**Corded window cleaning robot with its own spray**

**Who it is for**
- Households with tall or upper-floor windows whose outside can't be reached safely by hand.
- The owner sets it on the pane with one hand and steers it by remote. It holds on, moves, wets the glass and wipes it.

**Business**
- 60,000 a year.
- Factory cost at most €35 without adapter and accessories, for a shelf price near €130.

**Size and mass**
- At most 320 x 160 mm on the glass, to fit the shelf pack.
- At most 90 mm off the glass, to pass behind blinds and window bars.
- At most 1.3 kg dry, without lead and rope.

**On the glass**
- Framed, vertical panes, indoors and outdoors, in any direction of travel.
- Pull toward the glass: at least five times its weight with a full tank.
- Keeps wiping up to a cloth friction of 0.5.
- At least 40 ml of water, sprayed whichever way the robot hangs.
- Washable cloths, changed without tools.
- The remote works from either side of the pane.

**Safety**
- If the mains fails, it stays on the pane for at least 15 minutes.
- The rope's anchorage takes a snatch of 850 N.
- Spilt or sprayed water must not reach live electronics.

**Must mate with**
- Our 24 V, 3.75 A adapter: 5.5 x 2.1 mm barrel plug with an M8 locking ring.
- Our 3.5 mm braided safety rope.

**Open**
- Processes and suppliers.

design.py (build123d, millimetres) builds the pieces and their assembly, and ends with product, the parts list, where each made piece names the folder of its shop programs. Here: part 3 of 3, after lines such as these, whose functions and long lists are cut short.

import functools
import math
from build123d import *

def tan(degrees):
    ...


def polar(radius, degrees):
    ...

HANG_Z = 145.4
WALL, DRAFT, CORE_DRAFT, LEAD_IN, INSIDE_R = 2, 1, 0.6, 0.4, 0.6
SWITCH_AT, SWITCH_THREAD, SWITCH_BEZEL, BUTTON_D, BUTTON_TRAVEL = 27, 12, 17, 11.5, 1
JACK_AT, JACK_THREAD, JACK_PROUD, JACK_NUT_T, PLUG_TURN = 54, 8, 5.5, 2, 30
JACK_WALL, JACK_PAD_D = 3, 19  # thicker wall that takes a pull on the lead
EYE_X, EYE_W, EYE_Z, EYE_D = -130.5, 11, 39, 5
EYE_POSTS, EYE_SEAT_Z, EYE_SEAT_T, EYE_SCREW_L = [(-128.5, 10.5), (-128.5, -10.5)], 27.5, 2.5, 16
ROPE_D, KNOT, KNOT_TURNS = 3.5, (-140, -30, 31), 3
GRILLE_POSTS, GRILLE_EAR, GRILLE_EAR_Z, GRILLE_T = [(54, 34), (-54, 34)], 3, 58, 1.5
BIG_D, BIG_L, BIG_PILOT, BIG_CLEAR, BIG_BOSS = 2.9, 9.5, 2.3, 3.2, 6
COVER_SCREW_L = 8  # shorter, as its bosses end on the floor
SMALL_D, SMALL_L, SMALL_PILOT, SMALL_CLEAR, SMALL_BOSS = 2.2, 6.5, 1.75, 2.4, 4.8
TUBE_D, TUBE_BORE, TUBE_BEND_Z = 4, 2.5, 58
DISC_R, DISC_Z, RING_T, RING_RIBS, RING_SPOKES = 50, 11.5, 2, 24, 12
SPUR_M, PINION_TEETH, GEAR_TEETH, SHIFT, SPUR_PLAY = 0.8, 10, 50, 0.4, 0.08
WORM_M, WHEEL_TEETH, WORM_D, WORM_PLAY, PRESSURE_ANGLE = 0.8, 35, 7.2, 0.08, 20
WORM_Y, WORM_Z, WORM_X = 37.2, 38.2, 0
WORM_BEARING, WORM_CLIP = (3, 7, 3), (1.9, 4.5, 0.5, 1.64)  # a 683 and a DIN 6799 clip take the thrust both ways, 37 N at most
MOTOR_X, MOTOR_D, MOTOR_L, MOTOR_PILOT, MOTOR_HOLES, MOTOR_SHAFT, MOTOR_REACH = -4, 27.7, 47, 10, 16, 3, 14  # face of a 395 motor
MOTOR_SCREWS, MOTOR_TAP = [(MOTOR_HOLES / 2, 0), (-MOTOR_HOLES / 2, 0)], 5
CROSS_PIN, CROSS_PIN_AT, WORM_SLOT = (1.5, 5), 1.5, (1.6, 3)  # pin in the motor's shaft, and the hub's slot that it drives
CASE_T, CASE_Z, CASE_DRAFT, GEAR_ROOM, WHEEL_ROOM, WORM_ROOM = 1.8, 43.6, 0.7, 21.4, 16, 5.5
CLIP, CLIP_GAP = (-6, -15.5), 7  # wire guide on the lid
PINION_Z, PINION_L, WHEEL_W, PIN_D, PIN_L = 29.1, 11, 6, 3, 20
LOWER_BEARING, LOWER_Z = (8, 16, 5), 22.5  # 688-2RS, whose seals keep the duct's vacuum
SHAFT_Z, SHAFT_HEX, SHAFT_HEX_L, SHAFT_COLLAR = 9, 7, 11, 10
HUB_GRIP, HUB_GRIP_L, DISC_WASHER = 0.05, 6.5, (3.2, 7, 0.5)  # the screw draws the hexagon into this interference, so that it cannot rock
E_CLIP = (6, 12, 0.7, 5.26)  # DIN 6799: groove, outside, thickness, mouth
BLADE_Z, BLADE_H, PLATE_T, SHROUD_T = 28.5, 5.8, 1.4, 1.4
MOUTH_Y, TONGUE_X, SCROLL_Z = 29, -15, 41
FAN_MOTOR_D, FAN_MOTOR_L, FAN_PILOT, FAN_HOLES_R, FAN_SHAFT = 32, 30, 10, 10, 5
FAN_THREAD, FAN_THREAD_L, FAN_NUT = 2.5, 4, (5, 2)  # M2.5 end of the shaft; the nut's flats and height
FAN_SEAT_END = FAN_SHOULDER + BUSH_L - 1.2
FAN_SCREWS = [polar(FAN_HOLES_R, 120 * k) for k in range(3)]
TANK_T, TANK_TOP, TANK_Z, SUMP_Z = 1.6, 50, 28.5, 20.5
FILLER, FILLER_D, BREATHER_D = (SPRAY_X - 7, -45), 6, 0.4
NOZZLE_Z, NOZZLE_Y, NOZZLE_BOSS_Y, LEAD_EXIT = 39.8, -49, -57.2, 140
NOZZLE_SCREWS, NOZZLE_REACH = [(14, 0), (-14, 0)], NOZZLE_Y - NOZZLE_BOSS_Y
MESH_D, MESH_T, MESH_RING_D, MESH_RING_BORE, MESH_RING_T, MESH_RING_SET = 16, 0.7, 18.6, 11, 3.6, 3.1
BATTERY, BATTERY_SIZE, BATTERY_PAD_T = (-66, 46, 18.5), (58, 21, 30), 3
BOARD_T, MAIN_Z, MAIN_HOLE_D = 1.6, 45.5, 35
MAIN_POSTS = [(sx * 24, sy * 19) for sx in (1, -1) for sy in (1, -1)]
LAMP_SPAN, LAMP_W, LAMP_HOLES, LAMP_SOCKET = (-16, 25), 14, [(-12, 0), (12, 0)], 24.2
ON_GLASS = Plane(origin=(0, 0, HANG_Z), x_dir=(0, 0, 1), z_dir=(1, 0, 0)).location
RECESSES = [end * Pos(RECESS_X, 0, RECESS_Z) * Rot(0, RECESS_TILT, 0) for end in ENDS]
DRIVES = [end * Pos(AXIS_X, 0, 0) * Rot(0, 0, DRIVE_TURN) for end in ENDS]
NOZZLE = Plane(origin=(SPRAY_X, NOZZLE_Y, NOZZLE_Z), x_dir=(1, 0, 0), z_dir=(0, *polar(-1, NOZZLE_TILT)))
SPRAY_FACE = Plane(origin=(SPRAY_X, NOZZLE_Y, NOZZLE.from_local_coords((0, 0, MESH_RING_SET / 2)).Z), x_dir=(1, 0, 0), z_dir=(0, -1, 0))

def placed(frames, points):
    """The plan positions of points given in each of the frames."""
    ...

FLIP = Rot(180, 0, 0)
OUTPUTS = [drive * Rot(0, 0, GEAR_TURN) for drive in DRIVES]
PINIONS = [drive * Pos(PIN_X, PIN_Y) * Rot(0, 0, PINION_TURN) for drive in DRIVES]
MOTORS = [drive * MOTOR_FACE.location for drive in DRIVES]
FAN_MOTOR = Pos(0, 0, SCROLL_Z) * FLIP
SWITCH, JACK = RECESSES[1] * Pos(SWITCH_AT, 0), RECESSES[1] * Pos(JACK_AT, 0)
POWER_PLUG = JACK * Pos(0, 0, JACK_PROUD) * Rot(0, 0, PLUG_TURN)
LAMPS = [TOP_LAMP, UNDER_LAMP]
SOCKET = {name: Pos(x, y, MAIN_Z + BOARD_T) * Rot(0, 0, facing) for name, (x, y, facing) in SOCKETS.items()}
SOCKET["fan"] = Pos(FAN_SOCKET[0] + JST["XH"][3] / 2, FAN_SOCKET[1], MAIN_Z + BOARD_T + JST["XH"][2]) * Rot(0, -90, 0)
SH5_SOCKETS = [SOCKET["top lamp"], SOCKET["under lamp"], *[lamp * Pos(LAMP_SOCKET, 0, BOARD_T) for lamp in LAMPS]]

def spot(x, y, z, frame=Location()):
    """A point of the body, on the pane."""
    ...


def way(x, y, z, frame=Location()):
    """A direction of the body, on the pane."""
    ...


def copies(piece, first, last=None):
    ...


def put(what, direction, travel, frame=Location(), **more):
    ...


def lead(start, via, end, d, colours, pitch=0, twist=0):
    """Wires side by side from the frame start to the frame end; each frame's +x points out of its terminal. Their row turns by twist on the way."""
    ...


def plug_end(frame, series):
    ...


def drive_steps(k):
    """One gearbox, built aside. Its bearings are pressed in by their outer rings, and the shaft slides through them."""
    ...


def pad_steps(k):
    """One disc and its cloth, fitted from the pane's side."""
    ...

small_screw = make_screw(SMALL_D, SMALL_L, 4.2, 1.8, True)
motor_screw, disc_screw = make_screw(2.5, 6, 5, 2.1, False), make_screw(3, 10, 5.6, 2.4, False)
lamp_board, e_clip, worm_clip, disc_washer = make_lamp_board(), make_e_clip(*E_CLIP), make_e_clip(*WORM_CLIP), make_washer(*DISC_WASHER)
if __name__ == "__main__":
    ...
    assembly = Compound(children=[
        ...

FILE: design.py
        *[ON_GLASS * Pos(*p, MAIN_Z + BOARD_T) * small_screw for p in MAIN_POSTS],  # Board screw
        *[ON_GLASS * lamp * Pos(*p) * FLIP * small_screw for lamp in LAMPS for p in LAMP_HOLES],  # Lamp screw
        *[ON_GLASS * Pos(*p, GRILLE_EAR_Z) * FLIP * small_screw for p in GRILLE_POSTS],  # Grille screw
        *[ON_GLASS * SPRAY_FACE.location * Pos(*p, NOZZLE_REACH + 1.4) * small_screw for p in NOZZLE_SCREWS],  # Spray screw
        *[ON_GLASS * m * Pos(u, v, min(WALL, WALL - 0.1 + (CASE_Z - WORM_Z - u) * tan(CASE_DRAFT))) * motor_screw for m in MOTORS for u, v in MOTOR_SCREWS],  # Motor screw
        *[ON_GLASS * FAN_MOTOR * Pos(*p, WALL) * motor_screw for p in FAN_SCREWS],  # Fan motor screw
        *[ON_GLASS * o * Pos(0, 0, SHAFT_Z - WALL) * FLIP * disc_washer for o in OUTPUTS],  # Disc washer
        *[ON_GLASS * o * Pos(0, 0, SHAFT_Z - WALL - DISC_WASHER[2]) * FLIP * disc_screw for o in OUTPUTS],  # Disc screw, thread lock
    ])

    OUT, IN, BOTH = (0, 0, 1), (0, 0, -1), ((1, "upper"), (2, "lower"))
    RED, BLACK, YELLOW, BLUE, GREY = "red plastic", "black plastic", "yellow plastic", "blue plastic", "grey plastic"
    DRIVE_MOTOR = "RS-395 brushed DC motor 24 V 16 W, 6000 rpm, 18 mN m, cross-drilled 3 mm shaft, with suppression capacitor and varistor"
    FAN_DRIVE = "ventilated brushless fan motor 13 to 26 V, 55 W at 24000 rpm, wound to reach 19000 rpm on 13 V, with Hall sensors and built-in driver: PWM speed input, tacho output, 2.5 A supply limit"
    PUSH_BUTTON, DC_PLUG = "12 mm low-profile momentary push button switch, 24 V 0.1 A", "right-angle locking DC plug 5.5 x 2.1, 24 V 5 A, moulded on its lead"
    made = lambda folder, material, finish, **more: {"folder": folder, "material": material, "finish": finish, **more}
    connector = lambda name, grams: {"bought": name, "finish": "#efe9d8 plastic", "material": "PA6", "grams": grams}
    thread = lambda male, d, pitch, z0, z1, at=(0, 0): {"male": male, "d": d, "pitch": pitch, "from": [*at, z0], "to": [*at, z1]}
    pad_body = lambda k: [f"{piece}-{k}" for piece in ("Cloth", "Cloth ring", "Disc", "Lip seal", "Disc screw, thread lock", "Disc washer", "Output shaft", "Output gear", "Gear clip", "Lower inner ring", "Upper inner ring")]
    CHASSIS = [*(f"{piece}-1" for piece in (
        "Base", "Top shell", "Grille", "Window", "Badge", "Caution label", "Power switch", "Switch nut", "DC socket", "Socket nut", "Power plug", "Plug ring", "Rope knot", "Lamp lens", "Duct gasket",
        "Duct cover", "Fan gasket", "Fan housing", "Fan motor", "Water tank", "Tank lid", "Wick", "Spill gasket", "Filler plug", "Atomiser seal", "Atomiser", "Spray cover", "Battery", "Battery pad", "Main board",
        "Pressure sensor", "Pressure tube", "Supply header", "Fan header", "Battery header", "Battery plug")),
        *(name for piece, count in {
            "Gearbox gasket": 2, "Gear case": 2, "Gear lid": 2, "Drive motor": 2, "Gear pin": 2, "Lower outer ring": 2, "Upper outer ring": 2, "Worm outer ring": 2, "Lamp board": 2, "XH plug": 2, "PH header": 4, "PH plug": 4,
            "SH header": 4, "SH plug": 4, "Shell screw": 6, "Eye screw": 2, "Tank screw": 2, "Cover screw": 8, "Mounting screw": 10, "Lid screw": 6, "Board screw": 4, "Lamp screw": 4, "Grille screw": 2, "Spray screw": 2,
            "Motor screw": 4, "Fan motor screw": 3}.items() for name in copies(piece, 1, count))]
    clips = placed(DRIVES, [CLIP])
    sideways = Rot(0, 90, 0)
    plugged = lambda *pairs: [put(plug, (1, 0, 0), 6.6, SOCKET[name]) for plug, name in pairs]

    product = {
        "name": "Twin-disc window cleaning robot with spray",
        "yearly": 60000,
        "pieces": {
            "Base": made("base", "ABS", "black plastic"),
            "Top shell": made("top_shell", "ABS", "white plastic"),
            "Grille": made("grille", "ABS", "white plastic"),
            "Window": made("window", "PC", "#141416 plastic"),
            "Badge": made("badge", "acrylic", "#1c1c1e plastic"),
            "Caution label": made("label", "PET", "#222222 plastic"),
            "Lamp lens": made("lamp_lens", "PC", "#23283a plastic"),
            "Duct gasket": made("duct_gasket", "foam", "dark grey foam"),
            "Duct cover": made("duct_cover", "ABS", "#3c3f44 plastic"),
            "Fan gasket": made("fan_gasket", "foam", "dark grey foam"),
            "Fan housing": made("fan_housing", "PA6-GF30", "#6b7078 plastic"),
            "Impeller": made("impeller", "PA6-GF30", "#d9d2bd plastic"),
            "Impeller bush": made("impeller_bush", "brass C360", "brass"),
            "Impeller shroud": made("impeller_shroud", "PA6-GF30", "#d9d2bd plastic"),
            "Gearbox gasket": made("gearbox_gasket", "foam", "dark grey foam"),
            "Gear case": made("gear_case", "PA6-GF30", "#d9d2bd plastic"),
            "Gear lid": made("gear_lid", "PA6-GF30", "#d9d2bd plastic"),
            "Worm": made("worm", "free-cutting steel 11SMnPb30", "steel"),
            "Worm wheel": made("worm_wheel", "acetal (POM)", "white plastic"),
            "Pinion": made("pinion", "sintered steel", "steel"),
            "Output gear": made("output_gear", "sintered steel", "steel"),
            "Output shaft": made("output_shaft", "stainless steel 303", "stainless steel"),
            "Disc": made("disc", "PBT-GF30", "black plastic"),
            "Lip seal": made("lip_seal", "silicone", "grey rubber"),
            "Cloth ring": made("cloth_ring", "PP", "black plastic"),
            "Cloth": made("cloth", "fabric", "#d3c6c0 cloth"),  # polyester microfibre, cut and sewn with an elastic hem
            "Water tank": made("water_tank", "ABS", "#2c3444 plastic"),
            "Tank lid": made("tank_lid", "ABS", "#2c3444 plastic"),
            "Wick": made("wick", "felt", "white felt"),
            "Spill gasket": made("spill_gasket", "foam", "dark grey foam"),
            "Spray cover": made("spray_cover", "ABS", "#1a1c22 plastic"),
            "Filler plug": made("filler_plug", "silicone", "black rubber"),
            "Atomiser seal": made("atomiser_seal", "silicone", "white rubber"),
            "Battery pad": made("battery_pad", "foam", "dark grey foam"),
            "Main board": made("main_board", "FR4", "green plastic"),
            "Lamp board": made("lamp_board", "FR4", "green plastic"),
            "Drive motor": {"bought": DRIVE_MOTOR, "finish": "zinc steel", "material": "steel", "grams": 64, "threads": [thread(False, 2.5, 0.45, 0, -MOTOR_TAP, p) for p in MOTOR_SCREWS]},
            "Drive rotor": {"bought": DRIVE_MOTOR, "finish": "steel", "material": "steel", "grams": 34},
            "Fan motor": {"bought": FAN_DRIVE, "finish": "aluminium", "material": "aluminium", "grams": 68, "threads": [thread(False, 2.5, 0.45, 0, -MOTOR_TAP, p) for p in FAN_SCREWS]},

            "Fan rotor": {"bought": FAN_DRIVE, "finish": "steel", "material": "steel", "grams": 24, "threads": [thread(True, FAN_THREAD, 0.45, FAN_SEAT_END + FAN_THREAD_L, FAN_SEAT_END)]},
            "Atomiser": {"bought": "ultrasonic piezo mesh atomiser disc 16 mm, 110 kHz, 1.5 W", "finish": "stainless steel", "material": "stainless steel", "grams": 1},
            "Battery": {"bought": "lithium polymer battery pack 4S 14.8 V 0.8 Ah, 4 A, with balancing protection board and thermistor", "finish": "#2b6fc4 plastic", "grams": 76},
            "Power switch": {"bought": PUSH_BUTTON, "finish": "black plastic", "material": "PA6", "grams": 2, "threads": [thread(True, SWITCH_THREAD, 0.75, 0, -6)]},
            "Switch button": {"bought": PUSH_BUTTON, "finish": "white plastic", "material": "PA6", "grams": 0.5},
            "Switch nut": {"bought": "panel nut M12 x 0.75", "finish": "nickel", "material": "brass", "grams": 1, "threads": [thread(False, SWITCH_THREAD, 0.75, 0, 2)]},
            "DC socket": {"bought": "threaded panel DC socket 5.5 x 2.1, 24 V 5 A", "finish": "brass", "material": "brass", "grams": 5, "threads": [thread(True, JACK_THREAD, 0.75, JACK_PROUD, -JACK_WALL)]},
            "Socket nut": {"bought": "panel nut M8 x 0.75", "finish": "brass", "material": "brass", "grams": 1, "threads": [thread(False, JACK_THREAD, 0.75, 0, JACK_NUT_T)]},
            "Power plug": {"bought": DC_PLUG, "finish": "black plastic", "material": "PVC", "grams": 5},
            "Plug ring": {"bought": DC_PLUG, "finish": "nickel", "material": "brass", "grams": 1.5, "threads": [thread(False, JACK_THREAD, 0.75, 0, -3)]},
            "Rope knot": {"bought": f"braided polyester safety rope {ROPE_D} mm", "finish": "grey cloth", "material": "fabric", "grams": 0.6},
            "Pressure sensor": {"bought": "XGZP6859D pressure sensor -10 to 0 kPa, 3.3 V, I2C", "finish": "white plastic", "material": "PA6", "grams": 0.4},
            "Pressure tube": {"bought": f"silicone tube {TUBE_BORE} x {TUBE_D}", "finish": "white rubber", "material": "silicone", "grams": 0.7},
            # Plugs and headers are bare housings, without their contacts
            "Supply header": connector("JST S4B-XH-A header, 3 A a pin", 0.8),
            "Fan header": connector("JST B4B-XH-A header, 3 A a pin", 0.7),
            "XH plug": connector("JST XHP-4 keyed plug", 0.6),
            "Battery header": connector("JST S3B-XH-A header, 3 A a pin", 0.6),
            "Battery plug": connector("JST XHP-3 keyed plug", 0.5),
            "PH header": connector("JST S2B-PH-K header, 2 A a pin", 0.2),
            "PH plug": connector("JST PHR-2 keyed plug", 0.2),
            "SH header": connector("JST SM05B-SRSS-TB header", 0.1),
            "SH plug": connector("JST SHR-05V keyed plug", 0.1),
            "Gear clip": {"bought": f"DIN6799 {E_CLIP[0]}"},
            "Worm clip": {"bought": f"DIN6799 {WORM_CLIP[0]}"},
            "Cross pin": {"bought": f"ISO2338 {CROSS_PIN[0]}x{CROSS_PIN[1]}"},
            "Gear pin": {"bought": f"ISO2338 {PIN_D}x{PIN_L}"},
            **{f"Lower {ring} ring": {"bought": "BEARING 688"} for ring in ("inner", "outer")},
            **{f"Upper {ring} ring": {"bought": "BEARING 686"} for ring in ("inner", "outer")},
            **{f"Worm {ring} ring": {"bought": "BEARING 683"} for ring in ("inner", "outer")},
            **{f"{use} screw": {"bought": f"TAPPING {BIG_D}x{BIG_L}"} for use in ("Shell", "Tank", "Mounting", "Lid")},
            "Eye screw": {"bought": f"TAPPING {BIG_D}x{EYE_SCREW_L}"},
            "Cover screw": {"bought": f"TAPPING {BIG_D}x{COVER_SCREW_L}"},
            **{f"{use} screw": {"bought": f"TAPPING {SMALL_D}x{SMALL_L}"} for use in ("Board", "Lamp", "Grille", "Spray")},
            # The motor screws and the impeller's nut also carry a thread-locking patch, which their names leave out
            **{f"{use} screw": {"bought": "ISO7045 M2.5x6"} for use in ("Motor", "Fan motor")},
            "Disc screw, thread lock": {"bought": "ISO7045 M3x10"},
            "Disc washer": {"bought": "ISO7089 M3"},
            "Impeller nut": {"bought": f"ISO4032 M{FAN_THREAD}"},
        },
        # The upper pad grips the pane: the body swings about it while the lower pad wipes. In use they change roles at each step
        "bodies": {
            "upper pad": pad_body(1),
            "chassis": CHASSIS,
            "lower pad": pad_body(2),
            **{f"{end} middle gear": [f"Pinion-{k}", f"Worm wheel-{k}"] for k, end in BOTH},
            **{f"{end} rotor": [f"{piece}-{k}" for piece in ("Drive rotor", "Cross pin", "Worm", "Worm inner ring", "Worm clip")] for k, end in BOTH},
            "impeller": ["Fan rotor-1", "Impeller bush-1", "Impeller-1", "Impeller shroud-1", "Impeller nut-1"],
            "button": ["Switch button-1"],
        },
        "joins": [
            *([f"{a}-{k}", f"{b}-{k}", how] for k, _ in BOTH for a, b, how in (
                ("Lower outer ring", "Gear case", "press"), ("Upper outer ring", "Gear lid", "press"), ("Disc", "Output shaft", "press"),
                ("Gear clip", "Output shaft", "snap"), ("Gear pin", "Gear case", "press"), ("Gear pin", "Gear lid", "press"), ("Worm wheel", "Pinion", "press"), ("Cross pin", "Drive rotor", "press"), ("Worm clip", "Worm", "snap"),
                ("Lip seal", "Disc", "press"), ("Cloth ring", "Disc", "snap"))),
            # Both welds are ultrasonic, and drawn with what melts still in place: the shroud's shear joint and the lid's energy director
            ["Impeller-1", "Impeller bush-1", "overmould"], ["Impeller shroud-1", "Impeller-1", "weld"], ["Tank lid-1", "Water tank-1", "weld"], ["Filler plug-1", "Tank lid-1", "press"],
            *([f"{piece}-1", "Top shell-1", "glue"] for piece in ("Window", "Badge", "Caution label")),
            # The tube, like the lip seals, is stretched on and drawn at its free size
            ["Pressure tube-1", "Duct cover-1", "press"], ["Pressure tube-1", "Pressure sensor-1", "press"],
            ["Lamp lens-1", "Base-1", "glue"], ["Battery pad-1", "Battery-1", "glue"], ["Duct gasket-1", "Duct cover-1", "glue"], ["Spill gasket-1", "Tank lid-1", "glue"],
            *([header, "Main board-1", "solder"] for header in ("Pressure sensor-1", "Supply header-1", "Fan header-1", "Battery header-1", *copies("PH header", 1, 4), *copies("SH header", 1, 2))),
            *([f"SH header-{k + 2}", f"Lamp board-{k}", "solder"] for k, _ in BOTH),
            ["XH plug-1", "Supply header-1", "press"], ["XH plug-2", "Fan header-1", "press"], ["Battery plug-1", "Battery header-1", "press"],
            *([f"{series} plug-{k}", f"{series} header-{k}", "press"] for series in ("PH", "SH") for k in range(1, 5)),
        ],
        "joints": [
            {"name": "upper disc", "type": "hinge", "on": "upper pad", "moves": "chassis", "at": spot(0, 0, LOWER_Z, DRIVES[0]), "axis": way(*IN)},
            {"name": "lower disc", "type": "hinge", "on": "chassis", "moves": "lower pad", "at": spot(0, 0, LOWER_Z, DRIVES[1]), "axis": way(*OUT)},
            {"name": "fan", "type": "hinge", "on": "chassis", "moves": "impeller", "at": spot(0, 0, SCROLL_Z), "axis": way(*IN)},
            *({"name": f"{end} pinion", "type": "hinge", "on": "chassis", "moves": f"{end} middle gear", "at": spot(0, 0, WORM_Z, PINIONS[k - 1]), "axis": way(*OUT)} for k, end in BOTH),
            *({"name": f"{end} worm", "type": "hinge", "on": "chassis", "moves": f"{end} rotor", "at": spot(0, 0, 0, MOTORS[k - 1]), "axis": way(*OUT, MOTORS[k - 1])} for k, end in BOTH),
            {"name": "button", "type": "slide", "on": "chassis", "moves": "button", "at": spot(0, 0, 0, SWITCH), "axis": way(*IN, SWITCH), "range": [0, BUTTON_TRAVEL], "holds_by": "hand"},  # a finger presses it and the switch's own spring returns it
        ],
        "stops": [{"joint": "button", "at": BUTTON_TRAVEL, "between": ["Switch button-1", "Power switch-1"]}],
        "couples": [
            *({"follows": f"{end} pinion", "drive": f"{end} disc", "ratio": -GEAR_TEETH / PINION_TEETH, "between": [f"Pinion-{k}", f"Output gear-{k}"]} for k, end in BOTH),
            *({"follows": f"{end} worm", "drive": f"{end} pinion", "ratio": WHEEL_TEETH, "between": [f"Worm-{k}", f"Worm wheel-{k}"]} for k, end in BOTH),
        ],
        # The gearboxes are packed with grease, which is no piece here
        # Discs: 18 mN m x 175 x 0.48 (the worm at a friction of 0.1, and the spur stage) = 1.5 N m at 34 rpm, held to 2.5 N m by the bridges' current limit.
        #   At a cloth friction of 0.5 a wiping pad takes 1.07 N m and its lip 0.1; on glass that grips harder the controller slows the fan.
        # Fan: 55 W in at 78 % gives 0.017 N m. Its tips run at 75 m/s for 3.7 kPa, of which the pads get 3 kPa, or 35 N each:
        #   against a weight of 11.7 N, one pad holds down to a friction of 0.33.
        # On the battery the discs stop and the fan runs at 19000 rpm: 27 W, 1.9 kPa, 22 N a pad, and both hold down to a friction of 0.27.
        "drives": [
            *({"joint": f"{end} disc", "by": [f"Drive motor-{k}", f"Drive rotor-{k}"], "rated": 1.5, "peak": 2.5, "speed": 205} for k, end in BOTH),
            {"joint": "fan", "by": ["Fan motor-1", "Fan rotor-1"], "rated": 0.017, "peak": 0.04, "speed": 144000},
        ],
        "tools": [{"on": "Water tank-1", "at": spot(66, -41, 36), "payload_kg": 0.048}],  # a full tank, rounded up
        # Rails: 24 V 3.75 A from the adapter through the DC socket, fuse and path MOSFET; 14.8 V 2.5 A from the battery through its 4 A fuse and 5 A diode;
        #   VM, either of them behind the switch's MOSFET; 5 V 0.2 A and 3.3 V 0.05 A from the main board's regulators.
        # Upper and lower drive motor: one DRV8870 bridge each on VM, 0.65 A rated and 1.1 A limit, two wires to a PH plug.
        # DC socket: two wires a pole to an XH plug, red from its centre pin to pins 1 and 2, black to 3 and 4. The three leads from the shell are long enough to be plugged while it stands beside the base,
        #   and then lie in loops over the gearboxes and under the dome, away from the towers.
        # Fan motor: its own driver on VM, 2.3 A, and 1.9 A on the battery (0.7 of its 0.8 Ah last 22 minutes); the driver draws 2.5 A at most,
        #   and gives its peak torque only at low speed. Plus, ground, speed and tacho wires to an XH plug.
        # Atomiser: MOSFET and coil on VM, 1.5 W, two wires to a PH plug. Power button: two wires to a PH plug.
        # Battery: ground (black), thermistor and plus (red) to pins 1 to 3 of an XH plug; charged from the adapter's 24 V on VM at 0.4 A up to 16.7 V in 2.5 hours, while the discs rest.
        # Lamp boards: five wires each, pin 1 to pin 1 (3.3 V, ground, infrared, red, blue). Gyroscope and pressure sensor sit on the main board,
        #   with a barometer whose reading takes the shell's own pressure off the sensor's.
        # There is no stop button or brake: the remote's stop key makes the bridges short the motors, and both pads then hold the body.
        "cables": [
            *lead(JACK * Pos(-1.25, 0, -12.3) * Rot(0, 0, 180), [(-104.5, 0.8, 45), (-99.5, 3.5, 48.2), (-92.5, 10.5, 48.8), (-83, 15.5, 48.8), (-73, 15.6, 48.8), (*clips[1], 48.8), (-58.5, 14.4, 50.5), (-51, 18, 57),
                                                                 (-39, 19.5, 62), (-27, 15, 64.5), (-24.5, 5, 66), (-32, -1, 66), (-43, -1.5, 63), (-53, 0, 57), (-58.5, 4.5, 52), (-53.5, 9.3, 50.2)],
                  plug_end(SOCKET["supply"], "XH"), 1.4, [RED, RED, BLACK, BLACK], 1.6),
            *lead(SWITCH * Pos(-3.25, 0, -8.9) * Rot(0, 0, 180), [(-74.5, -4, 50), (-72, -12, 50), (-66, -19, 50.5), (-56, -22, 54), (-45, -23, 60), (-31, -23, 63), (-19, -23, 65), (-17, -17.5, 67), (-23, -9, 68.5),
                                                                  (-35, -8, 68), (-48, -8, 63), (-57, -9.5, 56), (-55, -11.8, 50.3)], plug_end(SOCKET["switch"], "PH"), 1.1, [YELLOW, YELLOW], 2),
            *lead(Pos(BATTERY[0] + BATTERY_SIZE[0] / 2, 51, 30), [(-30.5, 51, 33.5), (-28, 49.5, 42), (-30.5, 43, 49.3)], plug_end(SOCKET["battery"], "XH"), 1.5, [BLACK, YELLOW, RED], 1.8),
            *lead(MOTORS[0] * Pos(9, 0, -MOTOR_L - 3) * sideways, [(20, 44.5, 44), (19.5, 44.5, 36.5), (14.5, 44, 31.5), (10.5, 43.5, 36.5), (12.5, 43, 44), (14, 40, 48.4)], plug_end(SOCKET["upper motor"], "PH"), 1.3, [RED, BLACK], 2.2),
            *lead(MOTORS[1] * Pos(9, 0, -MOTOR_L - 3) * sideways, [(-20.3, -45.3, 43.5), (-20.5, -45.3, 36), (-16, -44.8, 31.5), (-12, -44, 36.5), (-15.5, -43, 44), (-18.7, -40, 48.4)], plug_end(SOCKET["lower motor"], "PH"), 1.3, [RED, BLACK], 2.2),
            *lead(Pos(FAN_MOTOR_D / 2 - 0.5, 2, 67) * Rot(0, 0, 12), [(27, 6.5, 65)], plug_end(SOCKET["fan"], "XH"), 1.5, [RED, BLACK, BLUE, YELLOW], 2),
            *lead(NOZZLE.location * Pos(*polar(MESH_D / 2, LEAD_EXIT), 2) * Rot(0, 0, LEAD_EXIT), [(2.2, -54.6, 47.6), (-5.5, -53.3, 47.3), (-9, -45, 48.6)], plug_end(SOCKET["atomiser"], "PH"), 0.8, [RED, BLACK], 1),
            *lead(plug_end(SH5_SOCKETS[2], "SH"), [(76, -33, 53.6), (69.5, -28, 53.4), (69.8, -18.4, 50.3), (*clips[0], 49), (55, -9, 53), (50, 1, 59), (42, 12, 63), (38, 19, 63), (43, 23, 60), (53, 21, 55), (61, 12, 50.5), (60, 0, 49), (52, -5.7, 49)],
                  plug_end(SOCKET["top lamp"], "SH"), 0.8, [RED, BLACK, GREY, YELLOW, BLUE], 1),
            *lead(plug_end(SH5_SOCKETS[3], "SH"), [(16.5, 47, 25.5), (8, 44.5, 31.5), (3, 47.5, 45.5), (-2, 41, 48.5)], plug_end(SOCKET["under lamp"], "SH"), 0.8, [RED, BLACK, GREY, YELLOW, BLUE], 1, twist=-130),
            # The first few centimetres of the adapter's lead, and of the safety rope through its eye to the knot
            *lead(POWER_PLUG * Pos(21, 0, 8.8), [], Pos(1.7 - HANG_Z, -36, 66) * Rot(0, 0, 90), 3.2, ["black rubber"]),
            *lead(Pos(KNOT[0], KNOT[1] - 16, KNOT[2]) * Rot(0, 0, 90), [(KNOT[0], KNOT[1] - 8, KNOT[2]), (KNOT[0], KNOT[1] + 2, KNOT[2]), (-143.2, -13, 27.5), (-143.2, -2.4, 25.3), (-138.5, 0, 25), (-132.6, 0, 26.2), (EYE_X, 0, 31),
                                                                        (EYE_X, 0, 38), (-135, 0, 42.2), (-142, -4, 40.5), (-143, -14, 37)],
                  Pos(KNOT[0], KNOT[1] + ROPE_D / 2, KNOT[2] + ROPE_D) * Rot(0, 0, 90), ROPE_D, ["grey cloth"]),
        ],
        "order": [
            {"put": ["Base-1"]},
            put("Lamp lens-1", OUT, 30),
            {"group": "under lamp", "steps": [{"put": ["Lamp board-2"]}, put("SH header-4", IN, 6), put("SH plug-4", (1, 0, 0), 8)]},
            put("@under lamp", OUT, 25),
            put(copies("Lamp screw", 3, 4), OUT, 28),
            {"group": "suction unit", "steps": [
                {"put": ["Duct cover-1"]},
                put(copies("Gearbox gasket", 1, 2) + ["Fan gasket-1"], OUT, 10),
                *(step for k, end in BOTH for step in ({"group": f"{end} drive", "steps": drive_steps(k)}, put(f"@{end} drive", OUT, 45), put(copies("Mounting screw", 3 * k - 2, 3 * k), IN, 12))),
                {"group": "fan", "steps": [
                    {"put": ["Fan housing-1"]},
                    put(["Fan motor-1", "Fan rotor-1"], OUT, 18),
                    put(copies("Fan motor screw", 1, 3), IN, 20),
                    # The bush goes into the mould, and the impeller is shot round it, welded and balanced
                    {"group": "impeller", "steps": [{"put": ["Impeller bush-1"]}, put("Impeller-1", IN, 8), put("Impeller shroud-1", IN, 4)]},
                    put("@impeller", IN, 14),
                    put("Impeller nut-1", IN, 9)]},
                put("@fan", OUT, 30),
                put(copies("Mounting screw", 7, 10), IN, 12),
                put("Duct gasket-1", IN, 16)]},
            put("@suction unit", OUT, 36),
            put(copies("Cover screw", 1, 8), OUT, 40),
            {"group": "tank", "steps": [
                {"put": ["Water tank-1"]},
                put("Wick-1", OUT, 16),
                put("Tank lid-1", OUT, 12),
                put("Spill gasket-1", OUT, 6),
                {"group": "atomiser", "steps": [{"put": ["Atomiser-1"]}, {"put": ["Atomiser seal-1"], "in_place": "opened"}]},  # stretched over the disc
                put("@atomiser", (0, -1, 0), 12),
                put("Spray cover-1", (0, -1, 0), 20),
                put(copies("Spray screw", 1, 2), (0, -1, 0), 14)]},
            put("@tank", OUT, 36),
            put(copies("Tank screw", 1, 2), IN, 15),
            put("Battery-1", OUT, 36),
            put("Battery pad-1", OUT, 6),
            {"group": "main board", "steps": [
                {"put": ["Main board-1"]},
                put(["Pressure sensor-1", "Supply header-1", "Fan header-1", "Battery header-1", *copies("PH header", 1, 4), *copies("SH header", 1, 2)], OUT, 10)]},
            put("@main board", OUT, 32),
            put(copies("Board screw", 1, 4), OUT, 32),
            put("Pressure tube-1", OUT, 26),
            *plugged(("XH plug-2", "fan"), ("Battery plug-1", "battery"), ("PH plug-1", "upper motor"), ("PH plug-2", "lower motor"), ("PH plug-4", "atomiser"), ("SH plug-2", "under lamp")),
            {"group": "shell", "steps": [
                {"put": ["Top shell-1"]},
                put("Grille-1", IN, 48),
                put(copies("Grille screw", 1, 2), IN, 40),
                {"group": "top lamp", "steps": [{"put": ["Lamp board-1"]}, put("SH header-3", OUT, 6), put("SH plug-3", (0, -1, 0), 8)]},
                put("@top lamp", IN, 30),
                put(copies("Lamp screw", 1, 2), IN, 32),
                put("Window-1", OUT, 20, RECESSES[0]),
                put("Badge-1", OUT, 5),
                put("Caution label-1", OUT, 20, SWITCH),
                put(["Power switch-1", "Switch button-1"], OUT, 25, SWITCH),
                put("Switch nut-1", IN, 30, SWITCH),
                put("DC socket-1", IN, 35, JACK),
                put("Socket nut-1", OUT, 20, JACK)]},
            # The finished shell, with its three leads soldered on, stands beside the base while they are plugged
            *plugged(("XH plug-1", "supply"), ("PH plug-3", "switch"), ("SH plug-1", "top lamp")),
            put("@shell", OUT, 48),
            put(copies("Shell screw", 1, 6) + copies("Eye screw", 1, 2), IN, 45),
            put("Filler plug-1", OUT, 30),
            *pad_steps(1), *pad_steps(2),
            put(["Power plug-1", "Plug ring-1"], OUT, 25, JACK),
            {"put": ["Rope knot-1"], "in_place": "tied"},
        ],
        "show": [
            {"move": {"button": BUTTON_TRAVEL}, "seconds": 0.3},
            {"move": {"button": 0, "fan": 720}, "light": True, "seconds": 0.5},
            {"move": {"upper disc": 30, "lower disc": 240, "fan": 2520}, "seconds": 1.2},
            {"move": {"upper disc": -30, "lower disc": -120, "fan": 5400}, "seconds": 1.8},
            {"move": {"upper disc": 30, "lower disc": 240, "fan": 8280}, "seconds": 1.8},
            {"move": {"upper disc": 0, "lower disc": 0, "fan": 10080}, "seconds": 1.2},
        ],
        "stands": False,
        "mounted": ["Cloth-1"],  # nothing is bolted: suction and the friction of both cloths hold it to the pane
        "spec": {"grams": 1140, "size": [None, 145, None], "volts": 24, "watts": 85, "flows": [
            *({"of": "air", "bar": 0.03, "in": spot(*polar(17, 30), DISC_Z - WALL / 2, output), "out": spot(TONGUE_X - 12, MOUTH_Y + 2, BLADE_Z + 4), "bore": 4} for output in OUTPUTS),
            {"of": "water", "bar": 0, "in": spot(*FILLER, TANK_TOP - 2), "out": spot(0, -3, 0, NOZZLE.location), "bore": 5}]},
    }
